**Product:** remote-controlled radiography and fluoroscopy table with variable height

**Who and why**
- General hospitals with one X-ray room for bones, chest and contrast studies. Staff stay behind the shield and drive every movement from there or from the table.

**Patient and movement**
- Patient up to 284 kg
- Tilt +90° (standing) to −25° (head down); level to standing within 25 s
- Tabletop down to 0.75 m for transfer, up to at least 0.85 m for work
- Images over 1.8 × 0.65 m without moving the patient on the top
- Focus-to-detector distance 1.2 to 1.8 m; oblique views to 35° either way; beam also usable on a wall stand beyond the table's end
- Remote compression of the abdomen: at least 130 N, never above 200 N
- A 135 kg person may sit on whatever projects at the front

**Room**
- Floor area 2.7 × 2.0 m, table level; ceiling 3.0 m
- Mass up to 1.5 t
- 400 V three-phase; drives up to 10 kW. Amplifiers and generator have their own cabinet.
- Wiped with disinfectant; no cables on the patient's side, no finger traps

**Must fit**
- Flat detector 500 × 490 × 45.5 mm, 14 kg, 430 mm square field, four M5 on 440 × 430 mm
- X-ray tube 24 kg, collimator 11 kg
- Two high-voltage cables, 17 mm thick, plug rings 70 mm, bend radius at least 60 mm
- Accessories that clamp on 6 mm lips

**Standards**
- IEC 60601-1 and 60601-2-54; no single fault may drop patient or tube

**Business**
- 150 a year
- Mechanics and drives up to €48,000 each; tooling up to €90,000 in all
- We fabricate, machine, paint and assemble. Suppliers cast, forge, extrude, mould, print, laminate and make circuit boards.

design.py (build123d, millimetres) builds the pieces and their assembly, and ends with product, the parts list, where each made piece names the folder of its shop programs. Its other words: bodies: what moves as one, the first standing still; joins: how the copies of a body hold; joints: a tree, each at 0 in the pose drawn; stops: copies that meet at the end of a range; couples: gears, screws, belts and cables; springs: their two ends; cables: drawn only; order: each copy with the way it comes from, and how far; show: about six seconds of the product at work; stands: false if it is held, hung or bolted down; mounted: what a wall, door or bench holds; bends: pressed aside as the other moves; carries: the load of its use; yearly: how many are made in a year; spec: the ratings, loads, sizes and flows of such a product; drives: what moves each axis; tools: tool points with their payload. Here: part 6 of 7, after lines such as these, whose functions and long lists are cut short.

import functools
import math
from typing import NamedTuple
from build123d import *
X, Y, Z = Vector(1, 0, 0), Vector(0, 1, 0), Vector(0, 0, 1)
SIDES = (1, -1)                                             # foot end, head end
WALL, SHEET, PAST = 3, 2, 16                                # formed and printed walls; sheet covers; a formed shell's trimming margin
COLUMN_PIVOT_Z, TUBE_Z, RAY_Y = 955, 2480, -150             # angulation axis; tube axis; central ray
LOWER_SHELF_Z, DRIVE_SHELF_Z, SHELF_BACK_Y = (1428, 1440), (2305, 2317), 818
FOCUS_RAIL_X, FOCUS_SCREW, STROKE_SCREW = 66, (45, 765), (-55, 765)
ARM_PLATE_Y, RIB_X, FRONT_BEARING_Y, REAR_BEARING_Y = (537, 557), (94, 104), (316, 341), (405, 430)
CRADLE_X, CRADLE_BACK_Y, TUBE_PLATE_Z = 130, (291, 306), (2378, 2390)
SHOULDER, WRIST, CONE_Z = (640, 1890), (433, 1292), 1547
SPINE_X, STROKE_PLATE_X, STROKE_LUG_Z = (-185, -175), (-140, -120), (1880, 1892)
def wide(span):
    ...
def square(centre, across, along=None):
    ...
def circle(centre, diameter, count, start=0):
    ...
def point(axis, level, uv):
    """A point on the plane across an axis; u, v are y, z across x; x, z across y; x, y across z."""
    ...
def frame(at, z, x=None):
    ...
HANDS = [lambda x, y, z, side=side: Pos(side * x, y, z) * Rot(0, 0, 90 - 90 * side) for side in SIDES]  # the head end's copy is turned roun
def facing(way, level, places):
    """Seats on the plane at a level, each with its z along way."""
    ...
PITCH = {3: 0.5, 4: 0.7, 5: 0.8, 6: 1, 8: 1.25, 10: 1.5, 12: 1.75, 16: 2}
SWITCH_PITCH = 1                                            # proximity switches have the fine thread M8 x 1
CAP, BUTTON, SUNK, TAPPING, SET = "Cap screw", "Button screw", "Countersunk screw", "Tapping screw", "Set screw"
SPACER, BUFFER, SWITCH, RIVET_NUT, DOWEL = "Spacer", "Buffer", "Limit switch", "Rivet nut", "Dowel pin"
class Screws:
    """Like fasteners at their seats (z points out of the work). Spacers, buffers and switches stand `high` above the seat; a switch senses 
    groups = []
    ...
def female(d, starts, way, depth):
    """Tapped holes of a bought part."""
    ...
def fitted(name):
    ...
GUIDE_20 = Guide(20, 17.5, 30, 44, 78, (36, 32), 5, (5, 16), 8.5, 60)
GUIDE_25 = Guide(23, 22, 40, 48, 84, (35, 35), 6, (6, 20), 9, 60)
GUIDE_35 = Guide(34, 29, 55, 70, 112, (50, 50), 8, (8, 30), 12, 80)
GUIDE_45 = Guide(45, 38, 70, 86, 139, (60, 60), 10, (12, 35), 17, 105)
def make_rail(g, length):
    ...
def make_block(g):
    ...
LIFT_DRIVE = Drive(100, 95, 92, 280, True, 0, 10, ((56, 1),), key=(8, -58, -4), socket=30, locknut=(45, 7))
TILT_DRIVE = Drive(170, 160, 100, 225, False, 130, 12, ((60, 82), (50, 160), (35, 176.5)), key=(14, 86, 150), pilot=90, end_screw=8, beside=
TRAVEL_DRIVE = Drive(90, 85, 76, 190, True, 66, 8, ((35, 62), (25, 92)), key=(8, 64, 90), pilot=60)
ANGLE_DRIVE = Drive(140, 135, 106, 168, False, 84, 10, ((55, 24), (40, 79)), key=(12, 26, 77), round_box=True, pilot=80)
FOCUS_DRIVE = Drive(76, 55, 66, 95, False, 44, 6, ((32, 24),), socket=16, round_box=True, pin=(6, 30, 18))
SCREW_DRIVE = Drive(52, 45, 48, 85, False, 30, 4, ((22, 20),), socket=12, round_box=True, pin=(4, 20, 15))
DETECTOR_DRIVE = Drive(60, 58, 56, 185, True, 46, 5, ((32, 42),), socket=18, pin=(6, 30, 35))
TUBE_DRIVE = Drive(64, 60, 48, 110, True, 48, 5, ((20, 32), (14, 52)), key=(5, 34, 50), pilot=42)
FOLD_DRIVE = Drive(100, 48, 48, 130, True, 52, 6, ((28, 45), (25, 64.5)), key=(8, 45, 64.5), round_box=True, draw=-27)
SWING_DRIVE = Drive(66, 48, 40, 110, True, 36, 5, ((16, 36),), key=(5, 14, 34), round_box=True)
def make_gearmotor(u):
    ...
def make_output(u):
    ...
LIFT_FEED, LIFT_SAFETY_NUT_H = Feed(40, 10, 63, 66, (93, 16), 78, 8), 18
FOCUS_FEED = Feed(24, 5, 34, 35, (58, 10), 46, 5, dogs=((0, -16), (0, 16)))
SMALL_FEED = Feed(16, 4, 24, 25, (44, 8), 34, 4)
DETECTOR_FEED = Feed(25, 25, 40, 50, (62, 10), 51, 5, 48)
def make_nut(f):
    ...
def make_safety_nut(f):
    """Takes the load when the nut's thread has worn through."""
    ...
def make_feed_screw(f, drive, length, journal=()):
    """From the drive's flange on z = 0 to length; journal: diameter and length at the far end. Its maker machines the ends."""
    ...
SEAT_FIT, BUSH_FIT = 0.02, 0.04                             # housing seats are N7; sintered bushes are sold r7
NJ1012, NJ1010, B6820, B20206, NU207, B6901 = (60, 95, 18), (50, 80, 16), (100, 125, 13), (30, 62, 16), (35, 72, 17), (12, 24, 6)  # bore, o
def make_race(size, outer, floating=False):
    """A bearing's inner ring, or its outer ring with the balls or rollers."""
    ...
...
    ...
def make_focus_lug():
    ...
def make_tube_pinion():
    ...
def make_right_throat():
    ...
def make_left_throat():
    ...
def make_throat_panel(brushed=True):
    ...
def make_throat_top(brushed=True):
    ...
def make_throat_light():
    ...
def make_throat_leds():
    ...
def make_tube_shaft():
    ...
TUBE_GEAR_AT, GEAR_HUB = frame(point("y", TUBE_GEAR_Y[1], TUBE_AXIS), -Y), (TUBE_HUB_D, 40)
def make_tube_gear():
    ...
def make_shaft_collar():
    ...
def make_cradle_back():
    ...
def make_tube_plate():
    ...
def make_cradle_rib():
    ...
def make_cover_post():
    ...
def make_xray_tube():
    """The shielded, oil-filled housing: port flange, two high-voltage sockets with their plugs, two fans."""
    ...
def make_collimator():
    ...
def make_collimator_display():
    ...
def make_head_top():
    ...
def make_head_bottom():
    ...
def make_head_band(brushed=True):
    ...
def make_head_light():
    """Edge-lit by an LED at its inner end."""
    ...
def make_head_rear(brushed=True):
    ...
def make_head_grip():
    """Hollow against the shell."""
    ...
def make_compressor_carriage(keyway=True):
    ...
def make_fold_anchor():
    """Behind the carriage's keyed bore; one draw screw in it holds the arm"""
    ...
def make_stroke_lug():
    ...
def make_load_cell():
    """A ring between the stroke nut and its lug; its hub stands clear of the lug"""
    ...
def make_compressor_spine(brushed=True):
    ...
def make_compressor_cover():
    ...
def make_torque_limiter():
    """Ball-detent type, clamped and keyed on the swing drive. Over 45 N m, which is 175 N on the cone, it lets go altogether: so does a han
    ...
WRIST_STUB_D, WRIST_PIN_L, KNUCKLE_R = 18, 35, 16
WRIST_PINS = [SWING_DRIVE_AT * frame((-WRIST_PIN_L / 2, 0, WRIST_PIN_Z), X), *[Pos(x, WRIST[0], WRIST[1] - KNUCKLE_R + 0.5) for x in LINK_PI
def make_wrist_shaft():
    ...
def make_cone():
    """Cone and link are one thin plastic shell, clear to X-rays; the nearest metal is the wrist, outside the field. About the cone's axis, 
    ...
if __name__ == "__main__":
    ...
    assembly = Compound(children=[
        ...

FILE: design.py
        *[at * make_block(GUIDE_25) for at in FOCUS_BLOCKS],  # Focus block
        STROKE_RAIL * make_rail(GUIDE_20, wide(STROKE_RAIL_Z)),  # Stroke rail-1
        *[at * make_block(GUIDE_20) for at in STROKE_BLOCKS],  # Stroke block
        FOCUS_DRIVE_AT * make_gearmotor(FOCUS_DRIVE),  # Focus gearmotor-1
        FOCUS_DRIVE_AT * make_output(FOCUS_DRIVE),  # Focus output-1
        FOCUS_DRIVE_AT * make_feed_screw(FOCUS_FEED, FOCUS_DRIVE, DRIVE_SHELF_Z[1] - LOWER_SHELF_Z[0], (15.96, 14)),  # Focus screw-1
        FOCUS_NUT_AT * make_nut(FOCUS_FEED),  # Focus nut-1
        FOCUS_NUT_AT * make_safety_nut(FOCUS_FEED),  # Focus safety nut-1
        Pos(*FOCUS_SCREW, LOWER_SHELF_Z[0]) * make_ring(16, 22 + BUSH_FIT, 12),  # Focus bush-1
        STROKE_DRIVE_AT * make_gearmotor(SCREW_DRIVE),  # Stroke gearmotor-1
        STROKE_DRIVE_AT * make_output(SCREW_DRIVE),  # Stroke output-1
        STROKE_DRIVE_AT * make_feed_screw(SMALL_FEED, SCREW_DRIVE, DRIVE_SHELF_Z[1] - LOWER_SHELF_Z[0], (11.96, 14)),  # Stroke screw-1
        STROKE_NUT_AT * make_nut(SMALL_FEED),  # Stroke nut-1
        Location() * make_arm_plate(),  # Arm plate-1
        Location() * make_right_rib(),  # Right rib-1
        Location() * make_left_rib(),  # Left rib-1
        Location() * make_front_bearing_plate(),  # Front bearing plate-1
        Location() * make_rear_bearing_plate(),  # Rear bearing plate-1
        Location() * make_focus_lug(),  # Focus lug-1
        THROAT_AT * make_throat_bar(),  # Throat bar-1
        Location() * make_right_throat(),  # Right throat-1
        Location() * make_left_throat(),  # Left throat-1
        Location() * make_throat_panel(),  # Throat panel-1
        Location() * make_throat_top(),  # Throat top-1
        THROAT_AT * make_throat_light(),  # Throat light-1
        THROAT_AT * make_throat_leds(),  # Throat LEDs-1
        TUBE_DRIVE_AT * make_gearmotor(TUBE_DRIVE),  # Tube gearmotor-1
        TUBE_OUTPUT_AT * make_output(TUBE_DRIVE),  # Tube output-1
        TUBE_OUTPUT_AT * Pos(0, 0, TUBE_DRIVE.output[0][1]) * make_tube_pinion(),  # Tube pinion-1
        *[frame(point("y", y, TUBE_AXIS), way) * make_race(B6820, True) for y, way in ((FRONT_BEARING_Y[0], Y), (REAR_BEARING_Y[1], -Y))],  # Tube bearing outer
        *[frame(point("y", y, TUBE_AXIS), way) * make_race(B6820, False) for y, way in ((FRONT_BEARING_Y[0], Y), (REAR_BEARING_Y[1], -Y))],  # Tube bearing inner
        TUBE_SHAFT_AT * make_tube_shaft(),  # Tube shaft-1
        TUBE_GEAR_AT * make_tube_gear(),  # Tube gear-1
        frame(point("y", REAR_BEARING_Y[1], TUBE_AXIS), Y) * make_shaft_collar(),  # Shaft collar-1
        Location() * make_cradle_back(),  # Cradle back-1
        Location() * make_tube_plate(),  # Tube plate-1
        *[Pos(side * (CRADLE_X - 5), 0, 0) * make_cradle_rib() for side in SIDES],  # Cradle rib
        *[at * make_cover_post() for at in facing(Z, TUBE_PLATE_Z[1], HEAD_POSTS) + facing(Y, SHELF_BACK_Y + WALL, HUMP_POSTS)],  # Cover post
        TUBE_AT * make_xray_tube(),  # X-ray tube-1
        COLLIMATOR_AT * make_collimator(),  # Collimator-1
        COLLIMATOR_AT * make_collimator_display(),  # Collimator display-1
        Location() * make_head_top(),  # Head top-1
        Location() * make_head_bottom(),  # Head bottom-1
        Location() * make_head_band(),  # Head band-1
        Location() * make_head_rear(),  # Head rear-1
        *[Pos(0, 0, TUBE_Z) * Rot(0, turn, 0) * make_head_light() for turn in (0, 180)],  # Head light
        *[at * make_pin(6.9, 12) for at in HEAD_LEDS],  # Head LED
        *[turn(0, HEAD_GRIP_Y, 0) * make_head_grip() for turn in HANDS],  # Head grip
        Location() * make_compressor_carriage(),  # Compressor carriage-1
        Location() * make_stroke_lug(),  # Stroke lug-1
        frame(point("x", STROKE_PLATE_X[1], SHOULDER), X) * make_fold_anchor(),  # Fold anchor-1
        STROKE_NUT_AT * make_load_cell(),  # Load cell-1
        FOLD_DRIVE_AT * make_gearmotor(FOLD_DRIVE),  # Fold gearmotor-1
        FOLD_OUTPUT_AT * make_output(FOLD_DRIVE),  # Fold output-1
        SWING_DRIVE_AT * make_gearmotor(SWING_DRIVE),  # Swing gearmotor-1
        SWING_DRIVE_AT * make_output(SWING_DRIVE),  # Swing output-1
        FOLD_DRIVE_AT * make_compressor_spine(),  # Compressor spine-1
        FOLD_DRIVE_AT * make_compressor_cover(),  # Compressor cover-1
        SWING_DRIVE_AT * make_wrist_shaft(),  # Wrist shaft-1
        SWING_DRIVE_AT * make_torque_limiter(),  # Torque limiter-1

        *[at * make_pin(5, WRIST_PIN_L) for at in WRIST_PINS],  # Wrist pin
        CONE_AT * make_cone(),  # Cone-1
        *fitted("Cap screw M10x30"),  # Cap screw M10x30
        *fitted("Button screw M5x12"),  # Button screw M5x12
        *fitted("Cap screw M10x16"),  # Cap screw M10x16
        *fitted("Cap screw M6x16"),  # Cap screw M6x16
        *fitted("Button screw M4x10"),  # Button screw M4x10
        *fitted("Cap screw M5x16"),  # Cap screw M5x16
        *fitted("Rivet nut M5x12"),  # Rivet nut M5x12
        *fitted("Button screw M3x10"),  # Button screw M3x10
        *fitted("Cap screw M6x12"),  # Cap screw M6x12
        *fitted("Cap screw M6x10"),  # Cap screw M6x10
        *fitted("Cap screw M4x12"),  # Cap screw M4x12
        *fitted("Rivet nut M3x9"),  # Rivet nut M3x9
        *fitted("Rivet nut M4x10"),  # Rivet nut M4x10
        *fitted("Limit switch M8x30"),  # Limit switch M8x30
        *fitted("Cap screw M12x35"),  # Cap screw M12x35
        *fitted("Countersunk screw M10x35"),  # Countersunk screw M10x35
        *fitted("Spacer M3x8"),  # Spacer M3x8
        *fitted("Cap screw M3x6"),  # Cap screw M3x6
        *fitted("Countersunk screw M8x25"),  # Countersunk screw M8x25
        *fitted("Cap screw M8x45"),  # Cap screw M8x45
        *fitted("Countersunk screw M12x40"),  # Countersunk screw M12x40
        *fitted("Cap screw M12x40"),  # Cap screw M12x40
        *fitted("Cap screw M10x40"),  # Cap screw M10x40
        *fitted("Dowel pin 12x40"),  # Dowel pin 12x40
        *fitted("Dowel pin 8x30"),  # Dowel pin 8x30
        *fitted("Countersunk screw M6x25"),  # Countersunk screw M6x25
        *fitted("Cap screw M6x35"),  # Cap screw M6x35
        *fitted("Limit switch M8x6"),  # Limit switch M8x6
        *fitted("Cap screw M5x35"),  # Cap screw M5x35
        *fitted("Spacer M4x15"),  # Spacer M4x15
        *fitted("Cap screw M8x30"),  # Cap screw M8x30
        *fitted("Buffer M6x20"),  # Buffer M6x20
        *fitted("Cap screw M6x45"),  # Cap screw M6x45
        *fitted("Dowel pin 10x45"),  # Dowel pin 10x45
        *fitted("Cap screw M12x50"),  # Cap screw M12x50
        *fitted("Dowel pin 20x80"),  # Dowel pin 20x80
        *fitted("Spacer M8x54"),  # Spacer M8x54
        *fitted("Countersunk screw M8x16"),  # Countersunk screw M8x16
        *fitted("Set screw M10x20"),  # Set screw M10x20
        *fitted("Cap screw M12x30"),  # Cap screw M12x30
        *fitted("Countersunk screw M12x30"),  # Countersunk screw M12x30
        *fitted("Spacer M6x65"),  # Spacer M6x65
        *fitted("Button screw M6x12"),  # Button screw M6x12
        *fitted("Spacer M6x43"),  # Spacer M6x43
        *fitted("Button screw M4x6"),  # Button screw M4x6
        *fitted("Button screw M4x12"),  # Button screw M4x12
        *fitted("Countersunk screw M4x12"),  # Countersunk screw M4x12
        *fitted("Button screw M4x16"),  # Button screw M4x16
        *fitted("Limit switch M8x3"),  # Limit switch M8x3
        *fitted("Limit switch M8x27"),  # Limit switch M8x27
        *fitted("Cap screw M12x45"),  # Cap screw M12x45
        *fitted("Dowel pin 16x45"),  # Dowel pin 16x45
        *fitted("Cap screw M10x35"),  # Cap screw M10x35
        *fitted("Button screw M6x16"),  # Button screw M6x16
        *fitted("Spacer M5x30"),  # Spacer M5x30
        *fitted("Countersunk screw M5x16"),  # Countersunk screw M5x16
        *fitted("Cap screw M5x18"),  # Cap screw M5x18
        *fitted("Cap screw M4x18"),  # Cap screw M4x18
        *fitted("Countersunk screw M5x35"),  # Countersunk screw M5x35
        *fitted("Button screw M5x16"),  # Button screw M5x16
        *fitted("Tapping screw 4.2x13"),  # Tapping screw 4.2x13
        *fitted("Tapping screw 2.9x9.5"),  # Tapping screw 2.9x9.5
        *fitted("Cap screw M6x25"),  # Cap screw M6x25
        *fitted("Cap screw M5x20"),  # Cap screw M5x20
        *fitted("Cap screw M8x25"),  # Cap screw M8x25
        *fitted("Countersunk screw M8x35"),  # Countersunk screw M8x35
        *fitted("Cap screw M5x25"),  # Cap screw M5x25
        *fitted("Spacer M5x48"),  # Spacer M5x48
        *fitted("Spacer M4x64"),  # Spacer M4x64
        *fitted("Countersunk screw M8x30"),  # Countersunk screw M8x30
        *fitted("Cap screw M8x35"),  # Cap screw M8x35
        *fitted("Button screw M8x30"),  # Button screw M8x30
        *fitted("Countersunk screw M10x40"),  # Countersunk screw M10x40
        *fitted("Spacer M5x61"),  # Spacer M5x61
        *fitted("Dowel pin 20x100"),  # Dowel pin 20x100
        *fitted("Spacer M5x14"),  # Spacer M5x14
        *fitted("Spacer M5x13"),  # Spacer M5x13
        *fitted("Spacer M5x37"),  # Spacer M5x37
        *fitted("Cap screw M12x60"),  # Cap screw M12x60
        *fitted("Cap screw M6x20"),  # Cap screw M6x20
        *fitted("Buffer M6x25"),  # Buffer M6x25
        *fitted("Cap screw M4x20"),  # Cap screw M4x20
        *fitted("Spacer M5x67"),  # Spacer M5x67
        *fitted("Button screw M5x8"),  # Button screw M5x8
        *fitted("Spacer M5x15"),  # Spacer M5x15
        *fitted("Spacer M5x27"),  # Spacer M5x27
        *fitted("Limit switch M8x17"),  # Limit switch M8x17
        *fitted("Cap screw M5x22"),  # Cap screw M5x22
        *fitted("Limit switch M8x5"),  # Limit switch M8x5
        *fitted("Spacer M5x21"),  # Spacer M5x21
        *fitted("Set screw M8x12"),  # Set screw M8x12
        *fitted("Cap screw M8x20"),  # Cap screw M8x20
        *fitted("Spacer M5x40"),  # Spacer M5x40
        *fitted("Tapping screw 2.9x13"),  # Tapping screw 2.9x13
        *fitted("Countersunk screw M5x25"),  # Countersunk screw M5x25
        *fitted("Cap screw M4x25"),  # Cap screw M4x25
        *fitted("Cap screw M8x100"),  # Cap screw M8x100
        *fitted("Countersunk screw M6x20"),  # Countersunk screw M6x20
        *fitted("Countersunk screw M5x20"),  # Countersunk screw M5x20
        *fitted("Spacer M5x52"),  # Spacer M5x52
    ])


# The product

STEEL, C45, ALLOY, ALUMINIUM, EXTRUDED, ABS, PA6, PA12 = "mild steel S235", "steel C45", "alloy steel 42CrMo4", "aluminium 5052-H32", "aluminium 6063-T6", "ABS", "PA6", "PA12"
S355, LAMINATE, FOAM, ACRYLIC, FR4 = "structural steel S355", "phenolic laminate", "foam", "acrylic", "FR4"
WHITE, GREY, DARK, BLACK, MOTOR = "#f2f2f0 paint", "#c4c4c4 paint", "#3a3a3c paint", "#1c1c1c paint", "#2a2c30 paint"
BRIGHT, ZINC, GLOW = "steel", "zinc steel", "#9ff0e8 plastic"
STANDARD = {CAP: "ISO4762 M", BUTTON: "ISO7380 M", SUNK: "ISO10642 M", SET: "ISO4026 M", TAPPING: "TAPPING ", DOWEL: "ISO2338 "}
MAINS_SERVO, SMALL_SERVO = "with brake, absolute encoder and thermal protector", "with built-in CAN drive and absolute encoder"
SAFE_SERVO = "with two independent spring brakes, absolute encoder and thermal protector; gearbox proof against 5 times its rated torque"


def bought(what, grams, finish, **more):
    return {"bought": what, "grams": grams, "finish": finish, **more}


def fastener(g):
    if g is ANGLE_STOP_PIN:
        return bought(f"hardened dowel pin ISO 8734 A {g.d} x {g.length}", 245, BRIGHT)
    if g.kind in STANDARD:
        return {"bought": f"{STANDARD[g.kind]}{g.d}x{g.length}", "finish": BRIGHT if g.kind == DOWEL else ZINC}
    if g.kind == RIVET_NUT:
        return bought(f"knurled rivet nut M{g.d} x {g.length}", round(0.08 * g.d ** 2, 1), ZINC, threads=female(g.d, [(0, 0, 0)], -Z, g.length))
    stud = [{"male": True, "d": g.d, "pitch": SWITCH_PITCH if g.kind == SWITCH else PITCH[g.d], "from": [0, 0, 0], "to": [0, 0, -g.length]}]
    if g.kind == SPACER:
        return bought(f"hexagon spacer M{g.d} x {g.high}, male-female", round(0.018 * g.d ** 2 * g.high), ZINC, threads=stud + female(g.d, [(0, 0, g.high)], -Z, min(2.5 * g.d, g.high - 1)))
    if g.kind == BUFFER:
        return bought(f"end stop 20 x {g.high}, M{g.d}", 25, "black plastic", threads=stud)
    return bought(f"inductive proximity switch M8 x {SWITCH_PITCH}, {g.length + g.high} long, range 3 mm, 24 V PNP", 15, "chrome", threads=stud)


MADE = {
    "Floor plate": (STEEL, BLACK), "Kerb": (STEEL, BLACK), "Front wall": (STEEL, BLACK), "Rear wall": (STEEL, BLACK), "Side wall": (STEEL, BLACK),
    "Gusset": (STEEL, BLACK), "Base hood": (ABS, GREY), "Side cap": (STEEL, DARK), "Base shoulder": (STEEL, GREY), "Base side panel": (STEEL, GREY),
    "Base rear panel": (STEEL, GREY), "Loop outer": (STEEL, GREY), "Loop inner": (STEEL, GREY), "Loop cheek": (STEEL, GREY), "Lift stop washer": (STEEL, ZINC),
    "Node board": (FR4, "green"), "Front cheek": (S355, GREY), "Rear cheek": (S355, GREY), "Lift end plate": (STEEL, GREY), "Lift side plate": (STEEL, GREY),
    "Nut plate": (S355, GREY), "Tilt drive plate": (STEEL, GREY), "Wedge cover": (STEEL, GREY), "Drive post": (STEEL, GREY), "Lift duct": (ALUMINIUM, BLACK),
    "Lift trim": (ABS, "black plastic"), "Tilt pinion": (ALLOY, BRIGHT), "Beam": (S355, GREY), "Beam end plate": (STEEL, GREY), "Tilt lug": (S355, GREY),
    "Sector lug": (S355, GREY), "Tilt shaft": (C45, BRIGHT), "Tilt cap": (STEEL, ZINC), "Tilt sleeve": (C45, BRIGHT), "Tilt sector": (ALLOY, "blackened steel"), "Bow cheek": (STEEL, GREY),
    "Bow band": (STEEL, DARK), "Rack": (C45, BRIGHT), "Right beam cover": (ALUMINIUM, WHITE), "Left beam cover": (ALUMINIUM, WHITE),
    "Beam rear cover": (ALUMINIUM, WHITE), "Chain tray": (STEEL, GREY), "Right upper cap": (ABS, WHITE), "Right lower cap": (ABS, WHITE),
    "Right arm web": (STEEL, DARK), "Right arm shell": (ABS, DARK), "Right corner": (PA6, DARK), "Right grip": (PA12, DARK), "Left upper cap": (ABS, WHITE),
    "Left lower cap": (ABS, WHITE), "Left arm web": (STEEL, DARK), "Left arm shell": (ABS, DARK), "Left corner": (PA6, DARK), "Left grip": (PA12, DARK),
    "Right knee": (S355, DARK), "Left knee": (S355, DARK), "Arm flange": (STEEL, GREY), "Motor lug": (STEEL, GREY), "Bar bridge": ("wear steel 450 HB", "blackened steel"),
    "Front bar": (S355, GREY), "Grip strap": (ALUMINIUM, "light grey paint"), "Key panel": (ALUMINIUM, "light grey paint"), "Key board": (FR4, "green"),
    "Top skin": (LAMINATE, "#e8e8e6 plastic"), "Top core": (FOAM, "#e8e8e6 plastic"), "Side rail": (EXTRUDED, "aluminium"), "Cross member": (EXTRUDED, "aluminium"),
    "Shift bracket": (ALUMINIUM, "aluminium"), "Detector plate": (ALUMINIUM, "aluminium"), "Detector nut bracket": (ALUMINIUM, "aluminium"),
    "Detector arm": (STEEL, GREY), "Detector upright": (STEEL, GREY), "Detector riser": (STEEL, GREY), "Detector side": (ALUMINIUM, WHITE),
    "Detector pan": (ALUMINIUM, WHITE), "Detector rear pan": (ALUMINIUM, WHITE), "Detector lid": (LAMINATE, "#e8e8e6 plastic"), "Drawer front": (ABS, WHITE), "Stop corner": (PA12, WHITE),
    "Carriage front": (STEEL, GREY), "Carriage rear": (STEEL, GREY), "Carriage tie": (STEEL, GREY), "Right foot": (ABS, WHITE), "Left foot": (ABS, WHITE),
    "Travel pinion": (ALLOY, BRIGHT), "Angle pinion": (ALLOY, BRIGHT), "Mast": (S355, WHITE), "Mast foot": (STEEL, WHITE), "Mast cap": (STEEL, WHITE),
    "Front leg": (STEEL, WHITE), "Rear leg": (STEEL, WHITE), "Lower shelf": (STEEL, WHITE), "Drive shelf": (STEEL, WHITE), "Mast web": (STEEL, WHITE),
    "Front trunnion": (C45, BRIGHT), "Rear trunnion": (C45, BRIGHT), "Angle sector": (ALLOY, "blackened steel"), "Board plate": (STEEL, ZINC),
    "Column strap": (ALUMINIUM, WHITE), "Right column shell": (ABS, WHITE), "Left column shell": (ABS, WHITE), "Hump": (ABS, WHITE), "Leg cover": (ABS, WHITE),
    "Niche cover": (ABS, WHITE), "Arm plate": (STEEL, WHITE), "Right rib": (STEEL, WHITE), "Left rib": (STEEL, WHITE), "Front bearing plate": (STEEL, WHITE),
    "Rear bearing plate": (STEEL, WHITE), "Focus lug": (STEEL, WHITE), "Throat bar": (STEEL, WHITE), "Right throat": (ABS, WHITE), "Left throat": (ABS, WHITE),
    "Throat panel": (ALUMINIUM, DARK), "Throat top": (ALUMINIUM, WHITE), "Throat light": (ACRYLIC, GLOW), "Tube pinion": (ALLOY, BRIGHT), "Tube shaft": (C45, BRIGHT),
    "Tube gear": (C45, BRIGHT), "Shaft collar": (STEEL, ZINC), "Cradle back": (STEEL, DARK), "Tube plate": (STEEL, DARK), "Cradle rib": (STEEL, DARK),
    "Cover post": (ALUMINIUM, "aluminium"), "Head top": (ABS, WHITE), "Head bottom": (ABS, WHITE), "Head band": (ALUMINIUM, DARK), "Head rear": (ALUMINIUM, WHITE),
    "Head light": (ACRYLIC, GLOW), "Head grip": (PA12, WHITE), "Compressor carriage": (STEEL, ZINC), "Stroke lug": (STEEL, ZINC),
    "Compressor spine": (ALUMINIUM, WHITE), "Compressor cover": (ABS, WHITE), "Wrist shaft": (ALUMINIUM, WHITE), "Cone": (PA12, WHITE),
    "End nut plate": (S355, GREY), "Nip guard": (STEEL, GREY), "Cheek tab": (STEEL, BLACK), "Pinion cap": (STEEL, ZINC), "Pinion washer": (STEEL, ZINC), "Chain trough": (ALUMINIUM, "aluminium"),
    "Trough bracket": (STEEL, GREY), "Travel stop": (STEEL, ZINC), "Buffer strike": (STEEL, GREY), "Strike plate": (STEEL, ZINC), "Rail carrier": (S355, GREY), "Carrier end plate": (STEEL, GREY),
    "Top end cap": (ABS, "#e8e8e6 plastic"), "Grid handle": (ABS, WHITE), "Grid guide": (EXTRUDED, "aluminium"), "Sector packer": (STEEL, ZINC),
    "Angle guard band": (STEEL, WHITE), "Angle guard lid": (STEEL, WHITE), "Chain arm": (STEEL, ZINC), "Fold anchor": (STEEL, ZINC),
    "Well liner": (STEEL, GREY), "Bay side": (STEEL, GREY), "Guide ledge": (ALUMINIUM, GREY), "Wedge back": (ABS, GREY), "Loop lid": (STEEL, GREY), "Loop post": (STEEL, GREY),
    "Mast trim": (STEEL, WHITE), "Foot tab": (ALUMINIUM, WHITE),
}
BOUGHT = {
    "Inlet": bought("Han 24 B bulkhead connector with coding pins, 24 contacts + PE, 500 V 16 A", 260, "aluminium"),
    "Motor socket": bought("M23 hybrid bulkhead connector, screened, 13 pins: 4 power + PE 630 V 30 A, 4 signal, 4 data", 85, "chrome", threads=[
        {"male": True, "d": SOCKET_SHANK[0], "pitch": 1.5, "from": [0, 0, 0], "to": [0, 0, -SOCKET_SHANK[1]]}]),
    "Socket locknut": bought("toothed EMC locknut M25 x 1.5", 12, "chrome", threads=female(SOCKET_SHANK[0], [(0, 0, 0)], Z, SOCKET_HEX_H)),
    "HV socket": bought("high-voltage feed-through 75 kV, IEC 60526", 380, "aluminium"),
    "Upright buffer": bought("stop buffer 52 x 68 on a steel stud M10", 130, "black rubber", threads=[{"male": True, "d": 10, "pitch": 1.5, "from": [0, 0, 0], "to": [0, 0, -16]}]),
    "Lift pad": bought("polyurethane buffer pad 80 x 24 x 6", 14, "black rubber", material="rubber"),
    "Tilt pad": bought("polyurethane buffer pad 80 x 24 x 4", 9, "black rubber", material="rubber"),
    "Travel pad": bought("polyurethane buffer pad 80 x 24 x 6", 14, "black rubber", material="rubber"),
    "Lift gearmotor": bought(f"screw jack gearbox 10:1 with thrust bearings both ways and servo motor 400 V 2 kW 3000 rpm, {SAFE_SERVO}", 16500, MOTOR),
    "Lift output": bought(f"screw jack gearbox 10:1 with thrust bearings both ways and servo motor 400 V 2 kW 3000 rpm, {SAFE_SERVO}", 1000, "steel"),
    "Lift locknut": bought("self-locking slotted nut KM 6, M30 x 1.5", 45, "steel", threads=female(LIFT_DRIVE.socket, [(0, 0, LIFT_DRIVE.heel())], -Z, LIFT_DRIVE.locknut[1])),
    "Hub pin": bought("spring pin ISO 8752 6 x 30", 4, "steel"),
    "Small hub pin": bought("spring pin ISO 8752 4 x 20", 1, "steel"),
    "Earth lug": bought("ring cable lug M6, 6 mm2", 3, "chrome"),
    "Earth nut": bought("serrated earthing nut M6", 2.5, ZINC, threads=female(6, [(0, 0, 0)], Z, 5.2)),
    "Large cable bush": bought("ribbed nylon cable bush for a 100 mm hole", 9, "black plastic"),
    "Port bush": bought("ribbed nylon cable bush for a 40 mm hole", 3, "black plastic"),
    "Lift screw": bought("ball screw 40 x 10 with safety nut", 4100, "steel", threads=[
        *female(8, [(0, 0, LIFT_SCREW_L)], -Z, 25), {"male": True, "d": LIFT_DRIVE.socket, "pitch": 1.5, "from": [0, 0, LIFT_DRIVE.heel() + 2], "to": [0, 0, LIFT_DRIVE.heel() - LIFT_DRIVE.locknut[1] - 3]}]),
    "Lift nut": bought("ball screw 40 x 10 with safety nut", 1600, "steel"),
    "Lift safety nut": bought("ball screw 40 x 10 with safety nut", 750, "steel"),
    "Screw cover": bought("telescopic spring cover 66 x 88 with its centring flange and a PTFE slip ring, 35 shut, 400 free", 650, "blackened steel"),
    "Lift rail": bought("profile rail roller guide, size 45, lift axis", 4600, "steel"),
    "Lift block": bought("profile rail roller guide, size 45, lift axis", 2730, "steel", threads=GUIDE_45.threads()),
    "Wall rail": bought("profile rail roller guide, size 45, lift axis", 4600, "steel"),
    "Wall block": bought("profile rail roller guide, size 45, lift axis", 2730, "steel", threads=GUIDE_45.threads()),
    "Tilt gearmotor": bought(f"servo gearmotor 400 V 1.5 kW 3000 rpm, 540:1, {SAFE_SERVO}", 34000, MOTOR, threads=TILT_DRIVE.threads()),
    "Tilt output": bought(f"servo gearmotor 400 V 1.5 kW 3000 rpm, 540:1, {SAFE_SERVO}", 5400, "steel", threads=female(TILT_DRIVE.end_screw, [(0, 0, TILT_DRIVE.output[-1][1])], -Z, 3 * TILT_DRIVE.end_screw)),
    "Pinion bearing outer": bought("cylindrical roller bearing NU 207, greased", 197, "steel"),
    "Pinion bearing inner": bought("cylindrical roller bearing NU 207, greased", 93, "steel"),
    "Tilt bearing outer": bought("cylindrical roller bearing NJ 1012, greased", 286, "steel"),
    "Tilt bearing inner": bought("cylindrical roller bearing NJ 1012, greased", 134, "steel"),
    "Rear tilt bearing outer": bought("cylindrical roller bearing NJ 1010, greased", 185, "steel"),
    "Rear tilt bearing inner": bought("cylindrical roller bearing NJ 1010, greased", 85, "steel"),
    "Slot liner": bought("self-adhesive rubber strip 26 x 2", 135, "black rubber", material="rubber"),
    "Slot lip": bought("EPDM sealing lip 36 x 3 with an adhesive edge and a slip coat", 270, "#e4e4e2 rubber", material="rubber"),
    "Cable bush": bought("ribbed nylon cable bush for a 20 mm hole", 1, "black plastic"),
    "Key mat": bought("silicone key mat, 10 keys", 14, "dark grey plastic", material="rubber"),
    "Travel rail": bought("profile rail ball guide, size 35, travel axis", 13000, "steel"),
    "Travel block": bought("profile rail ball guide, size 35, travel axis", 1450, "steel", threads=GUIDE_35.threads()),
    "Rail strip": bought("stainless cover strip for a size 35 rail, self-adhesive", 115, "steel"),
    "Chain end": bought("end link of the energy chain 84 x 54 with snap-open crossbars, bend radius 100", 70, "light grey plastic"),
    "Small chain end": bought("end link of the energy chain 18 x 18, bend radius 55", 6, "black plastic"),
    "Detector rail": bought("profile rail ball guide, size 20, detector axis", 4400, "steel"),
    "Detector block": bought("profile rail ball guide, size 20, detector axis", 300, "steel", threads=GUIDE_20.threads()),
    "Detector gearmotor": bought(f"servo gearmotor 400 V 400 W, 5:1, {SAFE_SERVO}", 3700, MOTOR, threads=DETECTOR_DRIVE.threads()),
    "Detector output": bought(f"servo gearmotor 400 V 400 W, 5:1, {SAFE_SERVO}", 250, "steel"),
    "Detector screw": bought("ball screw 25 x 25", 8200, "steel"),
    "Detector nut": bought("ball screw 25 x 25", 450, "steel"),
    "Screw bearing outer": bought("sealed ball bearing 6901-2RS", 8, "steel"),
    "Screw bearing inner": bought("sealed ball bearing 6901-2RS", 4, "steel"),
    "Shift gearmotor": bought(f"servo gearmotor 24 V 60 W, 5:1, {SMALL_SERVO}", 1150, MOTOR, threads=SCREW_DRIVE.threads()),
    "Shift output": bought(f"servo gearmotor 24 V 60 W, 5:1, {SMALL_SERVO}", 120, "steel"),
    "Shift screw": bought("lead screw Tr 16 x 4, shift axis", 520, "steel"),
    "Shift nut": bought("lead screw Tr 16 x 4, shift axis", 130, "bronze"),
    "Screw bush": bought("sintered bronze bush 12 x 18 x 10", 6, "bronze"),
    "Shift rail": bought("profile rail ball guide, size 20, shift axis", 1430, "steel"),
    "Shift block": bought("profile rail ball guide, size 20, shift axis", 300, "steel", threads=GUIDE_20.threads()),
    "Flat panel": bought("dynamic flat-panel detector 43 x 43 cm, 24 V 35 W", 14000, "dark grey paint", threads=female(5, [(*uv, 0) for uv in square((0, 0), 440, 430)], Z, 10)),
    "Ion chamber": bought("three-field ionisation chamber", 1400, "aluminium"),
    "Grid": bought("anti-scatter grid 12:1 in its frame", 1900, "aluminium"),
    "Grid felt": bought("self-adhesive felt strip 8 x 2.4", 2, "dark grey plastic", material="felt"),
    "Stop button": bought("emergency stop button 22 mm, 2 NC, 24 V 3 A", 45, "#d01820 plastic", threads=[{"male": True, "d": 22, "pitch": 1, "from": [0, 0, 0], "to": [0, 0, -14]}]),
    "Button nut": bought("ring nut M22 x 1", 3, "black plastic", threads=[{"male": False, "d": 22, "pitch": 1, "from": [0, 0, 0], "to": [0, 0, 6]}]),
    "Cable clamp": bought("cable clamp, strain relief 58 x 34, with elastomer insert", 14, "black plastic"),
    "Travel gearmotor": bought(f"servo gearmotor 400 V 1 kW 3000 rpm, 60:1, {SAFE_SERVO}", 8200, MOTOR, threads=TRAVEL_DRIVE.threads()),
    "Travel output": bought(f"servo gearmotor 400 V 1 kW 3000 rpm, 60:1, {SAFE_SERVO}", 900, "steel"),
    "Travel catch": bought("centrifugal safety catch for a rack drive, 400 N m, trips at 75 rpm", 3600, MOTOR, threads=TRAVEL_DRIVE.threads()),
    "Catch output": bought("centrifugal safety catch for a rack drive, 400 N m, trips at 75 rpm", 900, "steel"),
    "Angle gearmotor": bought(f"servo gearmotor 400 V 1.5 kW 1500 rpm, 180:1, {SAFE_SERVO}", 17500, MOTOR, threads=ANGLE_DRIVE.threads()),
    "Angle output": bought(f"servo gearmotor 400 V 1.5 kW 1500 rpm, 180:1, {SAFE_SERVO}", 2700, "steel"),
    "Column bearing outer": bought("self-aligning barrel roller bearing 20206, greased", 136, "steel"),
    "Column bearing inner": bought("self-aligning barrel roller bearing 20206, greased", 64, "steel"),
    "Focus rail": bought("profile rail ball guide, size 25, focus axis", 3000, "steel"),
    "Focus block": bought("profile rail ball guide, size 25, focus axis", 510, "steel", threads=GUIDE_25.threads()),
    "Stroke rail": bought("profile rail ball guide, size 20, stroke axis", 1280, "steel"),
    "Stroke block": bought("profile rail ball guide, size 20, stroke axis", 300, "steel", threads=GUIDE_20.threads()),
    "Focus gearmotor": bought(f"servo gearmotor 400 V 250 W, 7:1, {MAINS_SERVO}", 2900, MOTOR, threads=FOCUS_DRIVE.threads()),
    "Focus output": bought(f"servo gearmotor 400 V 250 W, 7:1, {MAINS_SERVO}", 250, "steel"),
    "Focus screw": bought("lead screw Tr 24 x 5", 2600, "steel"),
    "Focus nut": bought("lead screw Tr 24 x 5", 310, "bronze"),
    "Focus safety nut": bought("lead screw Tr 24 x 5", 160, "bronze"),
    "Focus bush": bought("sintered bronze bush 16 x 22 x 12", 15, "bronze"),
    "Stroke gearmotor": bought(f"servo gearmotor 24 V 25 W, 5:1, {SMALL_SERVO}", 1150, MOTOR, threads=SCREW_DRIVE.threads()),
    "Stroke output": bought(f"servo gearmotor 24 V 25 W, 5:1, {SMALL_SERVO}", 120, "steel"),
    "Stroke screw": bought("lead screw Tr 16 x 4, compressor", 1150, "steel"),
    "Stroke nut": bought("lead screw Tr 16 x 4, compressor", 130, "bronze"),
    "Load cell": bought("ring load cell 500 N with amplifier, 24 V, 0 to 10 V", 120, "aluminium", threads=female(SMALL_FEED.thread, [(*uv, 0) for uv in SMALL_FEED.places()], -Z, 12)),
    "Throat LEDs": bought("LED strip 24 V 2 W", 3, "white plastic"),
    "Tube gearmotor": bought(f"servo worm gearmotor 24 V 60 W, 180:1, {SMALL_SERVO}", 1700, MOTOR, threads=TUBE_DRIVE.threads()),
    "Tube output": bought(f"servo worm gearmotor 24 V 60 W, 180:1, {SMALL_SERVO}", 200, "steel"),
    "Tube bearing outer": bought("sealed ball bearing 6820-2RS", 215, "steel"),
    "Tube bearing inner": bought("sealed ball bearing 6820-2RS", 100, "steel"),
    "X-ray tube": bought("rotating-anode X-ray tube in its housing, 150 kV, 600 kHU, with two 24 V fans", 24000, "light grey paint"),
    "Collimator": bought("motorised collimator 24 V 60 W with LED field lamp", 11000, WHITE, threads=female(6, [(*uv, 0) for uv in circle((0, 0), 92, 4, 45)], -Z, 18)),
    "Collimator display": bought("motorised collimator 24 V 60 W with LED field lamp", 20, "#9a9c98 plastic"),
    "Head LED": bought("LED module 24 V 0.5 W, 7 mm", 1, "white plastic"),
    "Fold gearmotor": bought(f"servo gearmotor 24 V 60 W, worm and cycloidal stages 1800:1, {SMALL_SERVO}", 2600, MOTOR, threads=FOLD_DRIVE.threads()),
    "Fold output": bought(f"servo gearmotor 24 V 60 W, worm and cycloidal stages 1800:1, {SMALL_SERVO}", 380, "steel"),
    "Swing gearmotor": bought(f"servo gearmotor 24 V 40 W, worm and cycloidal stages 750:1, {SMALL_SERVO}", 1000, MOTOR, threads=SWING_DRIVE.threads()),
    "Swing output": bought(f"servo gearmotor 24 V 40 W, worm and cycloidal stages 750:1, {SMALL_SERVO}", 120, "steel"),
    "Torque limiter": bought("ball-detent torque limiter 45 N m, 16 mm bore with clamp hub", 700, "steel"),
    "Wrist pin": bought("spring pin ISO 8752 5 x 35", 4, "steel"),
}
COUNTS = {
    "Gusset": 3, "Loop post": 5, "Foot tab": 2, "Inlet": 2, "Motor socket": len(MOTOR_SOCKETS), "Socket locknut": len(MOTOR_SOCKETS),
    "HV socket": 2, "Lift pad": 2, "Hub pin": 2, "Small hub pin": 3, "Earth lug": 2, "Port bush": 3, "Lift gearmotor": 2,
    "Lift output": 2, "Lift locknut": 2, "Lift safety nut": 2, "Screw cover": 2, "Lift screw": 2, "Lift nut": 2, "Lift stop washer": 2, "Wall rail": 3, "Wall block": 3, "Node board": 4, "Drive post": 4,
    "Beam end plate": 2, "Tilt lug": 2, "Sector lug": 2, "Trough bracket": 3, "Chain end": 2,
    "Small chain end": 2, "Travel stop": 4, "Slot lip": 2, "Travel pad": 4, "Cable bush": 3, "Arm flange": 2, "Motor lug": 2, "Front bar": 2,
    "Travel rail": 2, "Rail strip": 2, "Travel block": 4, "Detector rail": 2, "Detector block": 4, "Carrier end plate": 2, "Shift gearmotor": 2, "Shift output": 2, "Shift screw": 2, "Shift nut": 2,
    "Top skin": 2, "Side rail": 2, "Top end cap": 2, "Cross member": 2, "Shift bracket": 2, "Shift rail": 2, "Shift block": 4, "Grid guide": 2, "Grid felt": 2,
    "Detector side": 2, "Stop button": 3, "Button nut": 3, "Carriage tie": 2, "Travel pinion": 2, "Cable clamp": 3, "Column bearing outer": 2, "Column bearing inner": 2, "Mast web": 2, "Focus rail": 2,
    "Focus block": 4, "Stroke block": 2, "Tube bearing outer": 2, "Tube bearing inner": 2, "Cradle rib": 2, "Cover post": 6, "Head light": 2, "Head LED": 2, "Head grip": 2, "Wrist pin": 3,
}
BODIES = {
    "base": ["Floor plate", "Kerb", "Front wall", "Rear wall", "Side wall", "Gusset", "Base hood", "Side cap", "Base shoulder", "Base side panel", "Base rear panel",
        "Loop outer", "Loop inner", "Loop cheek", "Inlet", "Motor socket", "Socket locknut", "HV socket", "Upright buffer", "Lift pad", "Lift gearmotor", "Earth lug", "Earth nut", "Large cable bush",
        "Lift block", "Wall rail", "Node board-1", "Well liner", "Bay side", "Loop lid", "Loop post", "Cable clamp-3"],
    "right lift screw": ["Lift output-1", "Lift locknut-1", "Lift screw-1", "Lift stop washer-1"],
    "left lift screw": ["Lift output-2", "Lift locknut-2", "Lift screw-2", "Lift stop washer-2"],
    "detector screw": ["Hub pin-1", "Detector output", "Detector screw", "Screw bearing inner"],
    "focus screw": ["Hub pin-2", "Focus output", "Focus screw"],
    "right shift screw": ["Small hub pin-1", "Shift output-1", "Shift screw-1"],
    "left shift screw": ["Small hub pin-2", "Shift output-2", "Shift screw-2"],
    "stroke screw": ["Small hub pin-3", "Stroke output", "Stroke screw"],
    "lift": ["Port bush-1", "Lift nut", "Lift safety nut", "Screw cover", "Guide ledge", "Wedge back", "Lift rail", "Wall block", "Front cheek", "Rear cheek", "Lift end plate", "Lift side plate", "Nut plate", "Tilt drive plate",
        "Wedge cover", "Drive post", "Lift duct", "Lift trim", "Tilt gearmotor", "Pinion bearing outer", "Tilt bearing outer", "Rear tilt bearing outer", "End nut plate", "Nip guard", "Cheek tab", "Pinion cap", "Tilt pad"],
    "beam": ["Port bush-2", "Port bush-3", "Node board-2", "Tilt bearing inner", "Rear tilt bearing inner", "Tilt sleeve", "Beam", "Beam end plate", "Tilt lug", "Sector lug", "Tilt shaft", "Tilt cap",
        "Tilt sector", "Bow cheek", "Bow band", "Rack", "Right beam cover", "Left beam cover", "Beam rear cover", "Slot liner", "Slot lip", "Chain tray", "Right upper cap",
        "Right lower cap", "Right arm web", "Right arm shell", "Right corner", "Right grip", "Left upper cap", "Left lower cap", "Left arm web", "Left arm shell",
        "Left corner", "Left grip", "Right knee", "Left knee", "Arm flange", "Motor lug", "Bar bridge", "Front bar", "Grip strap", "Key panel",
        "Key mat", "Key board", "Travel rail", "Detector rail", "Rail carrier", "Carrier end plate", "Detector gearmotor", "Screw bearing outer", "Shift gearmotor",
        "Shift block", "Cable clamp-1", "Cable bush-2", "Chain trough", "Trough bracket", "Chain end-1", "Small chain end-1", "Travel stop", "Travel pad",
        "Buffer strike", "Strike plate", "Rail strip", "Stop button-2", "Stop button-3", "Button nut-2", "Button nut-3"],
    "column": ["Node board-3", "Node board-4", "Cable bush-1", "Screw bush", "Column bearing inner", "Mast", "Mast foot", "Mast cap", "Front leg", "Rear leg",
        "Lower shelf", "Drive shelf", "Mast web", "Front trunnion", "Rear trunnion", "Angle sector", "Board plate", "Column strap", "Right column shell",
        "Left column shell", "Hump", "Leg cover", "Niche cover", "Focus rail", "Stroke rail", "Focus gearmotor", "Focus bush", "Stroke gearmotor", "Cover post-5",
        "Cover post-6", "Mast trim", "Sector packer", "Cable clamp-2"],
    "tilt pinion": ["Tilt output", "Tilt pinion", "Pinion bearing inner", "Pinion washer"],
    "carriage": ["Travel block", "Carriage front", "Carriage rear", "Carriage tie", "Right foot", "Left foot", "Foot tab", "Travel gearmotor", "Travel catch", "Angle gearmotor",
        "Column bearing outer", "Angle guard band", "Angle guard lid", "Chain arm", "Chain end-2"],
    "detector": ["Detector block", "Detector nut", "Detector plate", "Detector nut bracket", "Detector arm", "Detector upright", "Detector riser",
        "Flat panel", "Ion chamber", "Grid guide", "Grid felt", "Detector side", "Detector pan", "Detector lid", "Drawer front", "Stop corner", "Stop button-1", "Button nut-1",
        "Detector rear pan", "Cable bush-3", "Small chain end-2"],
    "grid": ["Grid", "Grid handle"],
    "tabletop": ["Shift nut", "Top skin", "Top core", "Side rail", "Top end cap", "Cross member", "Shift bracket", "Shift rail"],
    "travel pinion": ["Travel output", "Travel pinion-1"],
    "catch pinion": ["Catch output", "Travel pinion-2"],
    "angle pinion": ["Angle output", "Angle pinion"],
    "tube arm": ["Focus block", "Focus nut", "Focus safety nut", "Arm plate", "Right rib", "Left rib", "Front bearing plate", "Rear bearing plate", "Focus lug", "Throat bar", "Right throat",
        "Left throat", "Throat panel", "Throat top", "Throat light", "Throat LEDs", "Tube gearmotor", "Tube bearing outer"],
    "compressor": ["Stroke block", "Stroke nut", "Compressor carriage", "Stroke lug", "Load cell", "Fold anchor", "Fold output"],
    "tube pinion": ["Tube output", "Tube pinion"],
    "head": ["Tube bearing inner", "Tube shaft", "Tube gear", "Shaft collar", "Cradle back", "Tube plate", "Cradle rib", "Cover post-1", "Cover post-2", "Cover post-3",
        "Cover post-4", "X-ray tube", "Collimator", "Collimator display", "Head top", "Head bottom", "Head band", "Head rear", "Head light", "Head LED", "Head grip"],
    "compressor arm": ["Fold gearmotor", "Swing gearmotor", "Compressor spine", "Compressor cover"],
    "cone": ["Swing output", "Torque limiter", "Wrist shaft", "Wrist pin", "Cone"],
}

def copies(*things):
    """Copies from pieces' names (all of each), copies' names and groups of screws."""
    found = []
    for thing in things:
        if isinstance(thing, Screws):
            found += thing.copies
        else:
            found += [f"{thing}-{k + 1}" for k in range(COUNTS.get(thing, 1))] if thing in MADE or thing in BOUGHT else [thing]
    return found


def joined(how, first, *others):
    """Joins one piece to each of the others; as many copies as it has go to theirs in turn."""
    pairs = [zip(copies(first), copies(other)) if len(copies(first)) > 1 and len(copies(other)) > 1 else [(a, b) for a in copies(first) for b in copies(other)] for other in others]
    return [[a, b, how] for each in pairs for a, b in each]


def joint(name, kind, on, moves, at, axis, span=None, **more):
    return {"name": name, "type": kind, "on": on, "moves": moves, "at": list(at), "axis": list(axis), **({"range": list(span)} if span else {}), **more}


def rotor(name, on, at):
    return joint(name, "hinge", on, name, at.position, at.z_axis.direction)


def geared(pinion, drive, ratio, *between, **more):
    return {"follows": pinion, "drive": drive, "ratio": ratio, "between": copies(*between), **more}


def drive(name, motor, rated, peak, speed, copy=1):
    return {"joint": name, "by": [f"{motor} gearmotor-{copy}", f"{motor} output-{copy}"], "rated": rated, "peak": peak, "speed": speed, "brake": True}  # the 24 V drives hold by their self-locking screws and worms


def stops(name, span, low, high):
    return [{"joint": name, "at": at, "between": between} for at, between in zip(span, (low, high))]


JOINS = [
    *joined("weld", "Floor plate", "Kerb", "Front wall", "Rear wall", "Side wall", "Gusset"), *joined("weld", "Front wall", "Side wall", "Gusset"), *joined("weld", "Rear wall", "Side wall"),
    *joined("weld", "Loop outer", "Loop cheek"), *joined("weld", "Loop inner", "Loop cheek", "Loop post"), *joined("press", "Loop outer", LOOP_NUTS), *joined("glue", "Floor plate", "Lift pad"),
    *joined("weld", "Front cheek", "Lift end plate", "Lift side plate", "Nut plate", "Drive post"), *joined("weld", "Nut plate", "Lift side plate"), *joined("glue", "Lift trim", "Lift side plate"),
    *joined("weld", "End nut plate", "Front cheek", "Lift end plate"), *joined("weld", "Base shoulder", "Well liner", "Bay side"),
    *joined("glue", "Rear cheek", "Tilt pad"), *joined("press", "Rear cheek", CHEEK_DOWELS), *joined("press", "Tilt drive plate", DRIVE_DOWELS),
    *[[piece, dowel, "press"] for piece, dowel in zip(("Lift end plate-1", "Lift side plate-1", "Drive post-1", "Drive post-3"), copies(CHEEK_DOWELS, DRIVE_DOWELS))],
    *joined("weld", "Beam", "Beam end plate", "Tilt lug", "Sector lug", "Trough bracket", "Buffer strike"), *joined("weld", "Bow cheek", "Bow band"), *joined("glue", "Beam", "Slot liner"),
    *joined("glue", "Slot lip-1", "Right beam cover", "Left beam cover"), *joined("glue", "Slot lip-2", "Beam rear cover"),
    *joined("glue", "Travel rail", "Rail strip"), *joined("glue", "Travel stop", "Travel pad"), *joined("press", "Rack", RACK_DOWELS), *joined("press", "Beam", RACK_DOWELS),
    *joined("press", "Tilt sector", SECTOR_DOWELS), *joined("press", "Sector lug-1", *SECTOR_DOWELS.copies[:2]), *joined("press", "Sector lug-2", *SECTOR_DOWELS.copies[2:]),
    *joined("press", "Beam end plate-1", WEB_DOWELS[1]), *joined("press", "Beam end plate-2", WEB_DOWELS[-1]),
    *joined("press", "Right arm web", WEB_DOWELS[1]), *joined("press", "Left arm web", WEB_DOWELS[-1]), *joined("press", "Rear leg", ANGLE_STOP_PIN), *joined("weld", "Angle guard band", "Angle guard lid"),
    *joined("weld", "Rail carrier", "Carrier end plate"), *joined("press", CARRIER_DOWELS[1], "Right arm web", "Carrier end plate-1"), *joined("press", CARRIER_DOWELS[-1], "Left arm web", "Carrier end plate-2"),
    *joined("weld", "Right arm web", "Arm flange-1", "Motor lug-1"), *joined("weld", "Left arm web", "Arm flange-2", "Motor lug-2"), *joined("weld", "Arm flange", "Motor lug"),
    *joined("glue", "Front bar-1", "Right corner", "Right grip"), *joined("glue", "Front bar-2", "Left corner", "Left grip"), *joined("glue", "Key mat", "Key panel"),
    *joined("glue", "Right knee", "Right corner"), *joined("glue", "Left knee", "Left corner"), *joined("press", "Mast", "Cable bush-1"), *joined("press", "Base rear panel", "Large cable bush"),
    *joined("press", "Rear cheek", "Port bush-1"), *joined("press", "Beam", "Port bush-2", "Port bush-3", "Cable bush-2"), *joined("press", "Detector plate", "Cable bush-3"),
    *joined("press", "Base hood", SIDE_CAP_NUTS),  # rivet nuts are then upset
    *joined("press", "Base rear panel", INLET_NUTS, SOCKET_NUTS), *joined("press", "Chain trough", TROUGH_NUTS), *joined("press", "Head rear", *BAND_NUTS),
    *joined("press", "Right beam cover", COVER_NUTS[1]), *joined("press", "Left beam cover", COVER_NUTS[-1]),
    *joined("press", "Hub pin-1", "Detector output", "Detector screw"), *joined("press", "Hub pin-2", "Focus output", "Focus screw"),
    *[j for k in (1, 2) for j in joined("press", f"Small hub pin-{k}", f"Shift output-{k}", f"Shift screw-{k}")], *joined("press", "Small hub pin-3", "Stroke output", "Stroke screw"),
    *joined("press", "Lower shelf", "Screw bush", "Focus bush"),
    *joined("glue", "Top core", "Top skin"), *joined("glue", "Top skin-1", "Side rail"), *joined("glue", "Top skin-2", "Side rail"), *joined("glue", "Top core", "Top end cap"), *joined("glue", "Grid guide", "Grid felt"),
    *joined("weld", "Detector arm", "Detector upright", "Detector riser"), *joined("weld", "Detector pan", "Detector side"), *joined("weld", "Detector rear pan", "Detector side"),
    *joined("weld", "Mast", "Mast foot", "Mast cap", "Mast trim", "Lower shelf", "Drive shelf"), *joined("weld", "Mast foot", "Front leg", "Rear leg", "Mast web"), *joined("weld", "Lower shelf", "Mast web", "Rear leg"),
    *[j for side in ("Right rib", "Left rib") for j in joined("weld", side, "Arm plate", "Front bearing plate", "Rear bearing plate", "Throat bar")],
    *joined("glue", "Throat light", "Throat panel", "Throat LEDs"), *joined("weld", "Cradle back", "Cradle rib"), *joined("weld", "Tube plate", "Cradle rib"),
    *joined("glue", "Head band", "Head light", "Head LED"), *joined("glue", "Head bottom", "Head grip"),
    *joined("weld", "Compressor carriage", "Stroke lug", "Fold anchor"), *joined("clamp", "Torque limiter", "Swing output"), *joined("press", "Wrist shaft", "Wrist pin"), *joined("press", "Cone", "Wrist pin-2", "Wrist pin-3"),
    *[j for axis in ("Tilt", "Travel", "Angle", "Tube") for j in joined("press", f"{axis} pinion-1", f"{axis} output")], *joined("press", "Travel pinion-2", "Catch output"),  # shrunk on hot
    *joined("press", "Tilt shaft", "Tilt bearing inner", "Rear tilt bearing inner"), *joined("press", "Tilt output", "Pinion bearing inner"), *joined("press", "Tube shaft", "Tube bearing inner"),  # push fits, held along the axis by caps, shoulders and collar
    *joined("press", "Front trunnion", "Column bearing inner-1"), *joined("press", "Rear trunnion", "Column bearing inner-2"), *joined("press", "Detector screw", "Screw bearing inner"),
    *joined("press", "Front cheek", "Tilt bearing outer-1"), *joined("press", "Rear cheek", "Rear tilt bearing outer", "Pinion bearing outer"), *joined("press", "Left arm web", "Screw bearing outer"),
    *joined("press", "Carriage front", "Column bearing outer-1"), *joined("press", "Carriage rear", "Column bearing outer-2"),
    *joined("press", "Front bearing plate", "Tube bearing outer-1"), *joined("press", "Rear bearing plate", "Tube bearing outer-2"),
]


def put(way, travel, *things):
    """One step for each thing."""
    return [{"put": copies(thing), "from": list(way), "travel": travel} for thing in things]


def unit(way, travel, *things):
    return [{"put": copies(*things), "from": list(way), "travel": travel}]


def led(moves, *things):
    return [{"put": copies(*things), "path": [list(move) for move in moves]}]


def driven(*groups, then=()):
    """Screws go in along their axes; `then` leads on out of a corner."""
    steps = []
    for g in groups:
        ways = [tuple(round(v, 4) for v in seat.z_axis.direction) for seat in g.seats]
        for way in dict.fromkeys(ways):
            alike = [c for c, w in zip(g.copies, ways) if w == way]
            steps += led([Vector(way) * (g.length + 10), *then], *alike) if then else unit(way, g.length + 25, *alike)
    return steps


def aside(name, way, travel, steps):
    return [{"group": name, "steps": steps}, {"put": [f"@{name}"], "from": list(way), "travel": travel}]


def motor(name, way, travel, copy=1):
    return unit(way, travel, f"{name} gearmotor-{copy}", f"{name} output-{copy}")


def bearing(name, way, copy=1):
    return unit(way, 40, f"{name} outer-{copy}", f"{name} inner-{copy}")


def each_side(steps):
    """The steps for the foot end, then for the head end."""
    return [step for k, (side, hand) in enumerate(zip(SIDES, ("Right", "Left"))) for step in steps(side, hand, k + 1)]


def end_arm(side, hand, k):
    return [*aside(f"{hand} arm", side * X, 60, put(side * X, 100, f"{hand} arm web", f"Arm flange-{k}", f"Motor lug-{k}")), *driven(WEB_SCREWS[side], WEB_DOWELS[side])]


UNDER_COVER = [32 * Z, -45 * Y, 250 * Z]                     # a travel pinion's way over the rack and under the rear cover
ORDER = [
    *put(Z, 500, "Floor plate", "Kerb", "Front wall", "Rear wall", "Side wall", "Gusset", "Lift pad"),

    *driven(BASE_BOARD_POSTS), *put(Z, 30, "Node board-1"), *put(Z, 20, "Earth lug-1"), *put(Y, 50, "Wall rail"),
    *driven(BASE_BOARD_SCREWS, EARTH_SCREW, WALL_RAIL_SCREWS, LIFT_SWITCH),
    *[step for k, moves in ((1, [165 * Y, 700 * Z]), (2, [700 * Z])) for step in (
        {"group": f"jack {k}", "steps": [*motor("Lift", Z, 20, k), *unit(Z, 100, f"Lift screw-{k}", f"Lift nut-{k}", f"Lift safety nut-{k}"), *put(-Z, 50, f"Lift locknut-{k}")]}, *led(moves, f"@jack {k}"))],
    *driven(JACK_SCREWS),
    *aside("lift carriage", Z, 300, [
        *put(Y, 400, "Front cheek", "Lift end plate", "Lift side plate", "Nut plate", "End nut plate", "Drive post"), *put(-Y, 30, "Wall block", "Guide ledge"), *driven(CHEEK_BLOCK_SCREWS, LEDGE_SCREWS),
        *aside("tilt drive", Y, 400, [*put(Y, 200, "Tilt drive plate"), *motor("Tilt", -Y, 200), *driven(TILT_DRIVE_SCREWS), *put(Y, 100, "Tilt pinion")]), *driven(DRIVE_PLATE_SCREWS, DRIVE_DOWELS),
        *aside("sector", Y, 200, [*put(-Y, 50, "Tilt sector"), *driven(BOW_SPACERS), *aside("bow", -Y, 80, put(Y, 80, "Bow cheek", "Bow band")), *driven(BOW_SCREWS)]),
        *aside("rear cheek", Y, 200, [*put(Y, 20, "Rear cheek"), *put(-Y, 30, "Nip guard"), *put(Z, 20, "Tilt pad"), *put(X, 20, "Cheek tab"), *driven(NIP_GUARD_SCREWS, TILT_SWITCH, TAB_SCREWS)]),
        *driven(END_CHEEK_SCREWS, SIDE_CHEEK_SCREWS, CHEEK_DOWELS), *bearing("Pinion bearing", Y), *bearing("Rear tilt bearing", Y), *put(Y, 20, "Port bush-1", "Pinion washer"),
        *driven(PINION_END_SCREW), *put(Y, 20, "Pinion cap"), *driven(PINION_CAP_SCREWS, WEDGE_BACK_SPACERS), *put(Y, 30, "Wedge back"), *driven(WEDGE_BACK_SCREWS),
        *put(-Y, 50, "Lift rail"), *driven(LIFT_RAIL_SCREWS), *put(-Z, 150, "Lift block")]),
    *driven(LIFT_BLOCK_SCREWS), *led([170 * -Z, 900 * -X], *LIFT_NUT_SCREWS.copies), *put(Z, 60, "Screw cover", "Lift stop washer"), *driven(SCREW_COVER_SCREWS, *LIFT_STOP_SCREWS),
    *put(Z, 450, "Wedge cover"), *driven(WEDGE_LOW_SCREWS, WEDGE_HIGH_SCREWS), *aside("shoulder", Z, 750, put(-Z, 320, "Base shoulder", "Well liner", "Bay side")), *driven(SHOULDER_FOOT_SCREWS, DECK_SCREWS), *put(X, 60, "Lift duct", "Lift trim"), *driven(DUCT_SCREWS),
    *put(-Y, 450, "Base side panel"), *driven(SIDE_PANEL_SCREWS), *put(X, 40, "Upright buffer"),
    *aside("rear panel", Y, 200, [*put(Y, 20, "Base rear panel", "Large cable bush"), *driven(EARTH_STUD), *put(-Y, 20, "Earth lug-2", "Earth nut"), *put(Y, 30, "Motor socket"), *put(-Y, 30, "Socket locknut")]),
    *driven(REAR_PANEL_SCREWS, INLET_NUTS, SOCKET_NUTS), *put(Y, 170, "Inlet", "HV socket"), *driven(INLET_SCREWS, SOCKET_SCREWS),
    *aside("loop", Z, 100, [*put(Y, 120, "Loop cheek", "Loop outer", "Loop inner", "Loop post"), *driven(LOOP_NUTS), *put(LOOP_CLAMP_AT.z_axis.direction, 20, "Cable clamp-3"), *driven(LOOP_CLAMP_SCREWS)]),
    *driven(LOOP_SCREWS), *put(Y, 20, "Loop lid"), *driven(LOOP_LID_SCREWS),
    *put(-Y, 350, "Base hood"), *driven(HOOD_FRONT_SCREWS, HOOD_SIDE_SCREWS), *driven(SIDE_CAP_NUTS), *put(X, 20, "Side cap"), *driven(SIDE_CAP_SCREWS),
    *aside("beam", Z, 200, [
        *put(-Z, 150, "Beam", "Tilt lug", "Sector lug"), *put(X, 40, "Beam end plate-1"), *put(-X, 40, "Beam end plate-2"), *put(Y, 40, "Trough bracket"), *put(-Z, 40, "Buffer strike"),
        *put(-Y, 40, "Travel rail-1", "Detector rail-1", "Slot liner"), *put(Y, 40, "Travel rail-2"), *driven(COLUMN_RAIL_SCREWS, DETECTOR_RAIL_SCREWS), *put(-Y, 20, "Rail strip-1"), *put(Y, 20, "Rail strip-2"),
        *each_side(lambda side, hand, k: unit(side * X, 1100, f"Travel block-{k}", f"Travel block-{k + 2}", f"Detector block-{k}")), *driven(DETECTOR_BUFFERS, DETECTOR_SWITCHES),
        *[step for k, way in enumerate((-Y, -Y, Y, Y), 1) for step in put(way, 40, f"Travel stop-{k}", f"Travel pad-{k}")], *driven(TRAVEL_STOP_SCREWS),
        *put(Z, 40, "Rack", "Port bush-2"), *put(Y, 20, "Port bush-3"), *put(-Z, 20, "Cable bush-2"), *driven(RACK_SCREWS, RACK_DOWELS, COVER_SPACERS, REAR_COVER_SPACERS, BEAM_SWITCHES, BEAM_BOARD_POSTS), *put(Z, 30, "Node board-2"), *driven(BEAM_BOARD_SCREWS),
        *aside("detector arm", -Y, 60, [*put(Y, 30, "Detector arm", "Detector upright"), *put(-Z, 30, "Detector riser", "Small chain end-2"), *driven(ARM_END_SCREWS)]), *driven(DETECTOR_BLOCK_SCREWS),
        *aside("tray", -Z, 100, [*put(Z, 30, "Chain tray", "Small chain end-1"), *driven(TRAY_END_SCREWS)]), *driven(TRAY_SCREWS),
        *put(Z, 60, "Chain trough", "Chain end-1"), *driven(TROUGH_SCREWS, FIXED_END_SCREWS, TROUGH_NUTS), *put(Z, 40, "Cable clamp-1"), *driven(TROUGH_CLAMP_SCREWS)]),
    *put(-Y, 400, "Tilt shaft"), *bearing("Tilt bearing", -Y), *put(-Y, 30, "Tilt cap"), *put(Y, 40, "Tilt sleeve"), *driven(TILT_CAP_SCREW, TILT_SLEEVE_SCREW, TILT_SHAFT_SCREWS, SECTOR_SCREWS, SECTOR_DOWELS),
    *put(Y, 100, "Beam rear cover"), *driven(REAR_COVER_SCREWS), *put(Z, 20, "Slot lip-2"),
    *aside("angle drive", Y, 350, [*put(Y, 60, "Carriage rear"), *bearing("Column bearing", Y, 2), *motor("Angle", -Y, 80), *driven(ANGLE_DRIVE_SCREWS), *put(Y, 70, "Angle pinion")]), *driven(REAR_PLATE_SCREWS),
    {"group": "travel drive", "steps": [*put(Z, 20, "Carriage tie-1"), *motor("Travel", Z, 110), *driven(TRAVEL_DRIVE_SCREWS), *put(-Z, 40, "Travel pinion-1")]}, *led(UNDER_COVER, "@travel drive"),
    {"group": "catch", "steps": [*put(Z, 20, "Carriage tie-2"), *unit(Z, 110, "Travel catch", "Catch output"), *driven(CATCH_SCREWS), *put(-Z, 40, "Travel pinion-2")]}, *led(UNDER_COVER, "@catch"),
    *put(-Y, 60, "Carriage front"), *bearing("Column bearing", -Y), *driven(FRONT_PLATE_SCREWS),
    *driven(FRONT_TIE_SCREWS, REAR_TIE_SCREWS), *driven(GUARD_SPACERS),
    *aside("angle guard", Y, 60, put(Y, 20, "Angle guard band", "Angle guard lid")), *driven(GUARD_SCREWS),
    *driven(*FOOT_SPACERS, *FOOT_SIDE_SPACERS), *each_side(lambda side, hand, k: put(side * X, 1150, f"{hand} beam cover")), *led([-22 * Y, 2300 * X], "Slot lip-1"),
    *driven(COVER_SCREWS, *COVER_NUTS.values()),
    *aside("column", Z, 400, [
        *put(Z, 100, "Mast foot", "Mast", "Mast cap", "Mast web"), *put(Y, 200, "Lower shelf", "Drive shelf", "Rear leg"), *put(-Z, 40, "Front leg"), *put(-X, 20, "Mast trim"),
        *put(-Y, 40, "Focus rail"), *put(-X, 40, "Stroke rail"), *driven(FOCUS_RAIL_SCREWS, STROKE_RAIL_SCREWS, COLUMN_SWITCHES, *TOE_SPACERS),
        *put(Z, 700, "Focus block", "Stroke block"), *driven(FOCUS_BUFFERS, STROKE_BUFFERS), *put(Z, 30, "Focus bush", "Screw bush"), *put(Y, 20, "Cable bush-1", "Cable clamp-2"), *driven(LEG_CLAMP_SCREWS)]),
    *put(-Z, 280, "Angle sector", "Sector packer"), *put(-Y, 80, "Front trunnion"), *put(Y, 120, "Rear trunnion"), *driven(FRONT_TRUNNION_SCREWS, REAR_TRUNNION_SCREWS, ANGLE_SECTOR_SCREWS, ANGLE_STOP_PIN),
    *put(X, 120, "Chain arm"), *put(Z, 40, "Chain end-2"), *driven(CHAIN_ARM_SCREWS, MOVING_END_SCREWS),
    *each_side(lambda side, hand, k: [*put(side * X, 300, f"{hand} foot", f"Foot tab-{k}"), *driven(FOOT_SCREWS[side])]),
    *driven(LEG_COVER_SPACERS, NICHE_SPACERS), *put(-Y, 120, "Leg cover", "Niche cover"), *driven(LEG_COVER_SCREWS, NICHE_SCREWS),
    *aside("tube arm", -Y, 300, [
        *put(X, 200, "Left rib", "Arm plate", "Front bearing plate", "Rear bearing plate", "Throat bar", "Right rib"),
        *motor("Tube", Y, 200), *driven(TUBE_DRIVE_SCREWS, TUBE_SWITCH), *led([24 * -Y, 150 * -Z], "Tube pinion"), *bearing("Tube bearing", -Y), *bearing("Tube bearing", Y, 2)]),
    *driven(FOCUS_BLOCK_SCREWS),
    *aside("focus lug", Y, 100, [*put(Z, 20, "Focus lug"), *put(-Z, 50, "Focus nut"), *driven(FOCUS_NUT_SCREWS), *put(-Z, 50, "Focus safety nut")]), *driven(FOCUS_LUG_SCREWS),
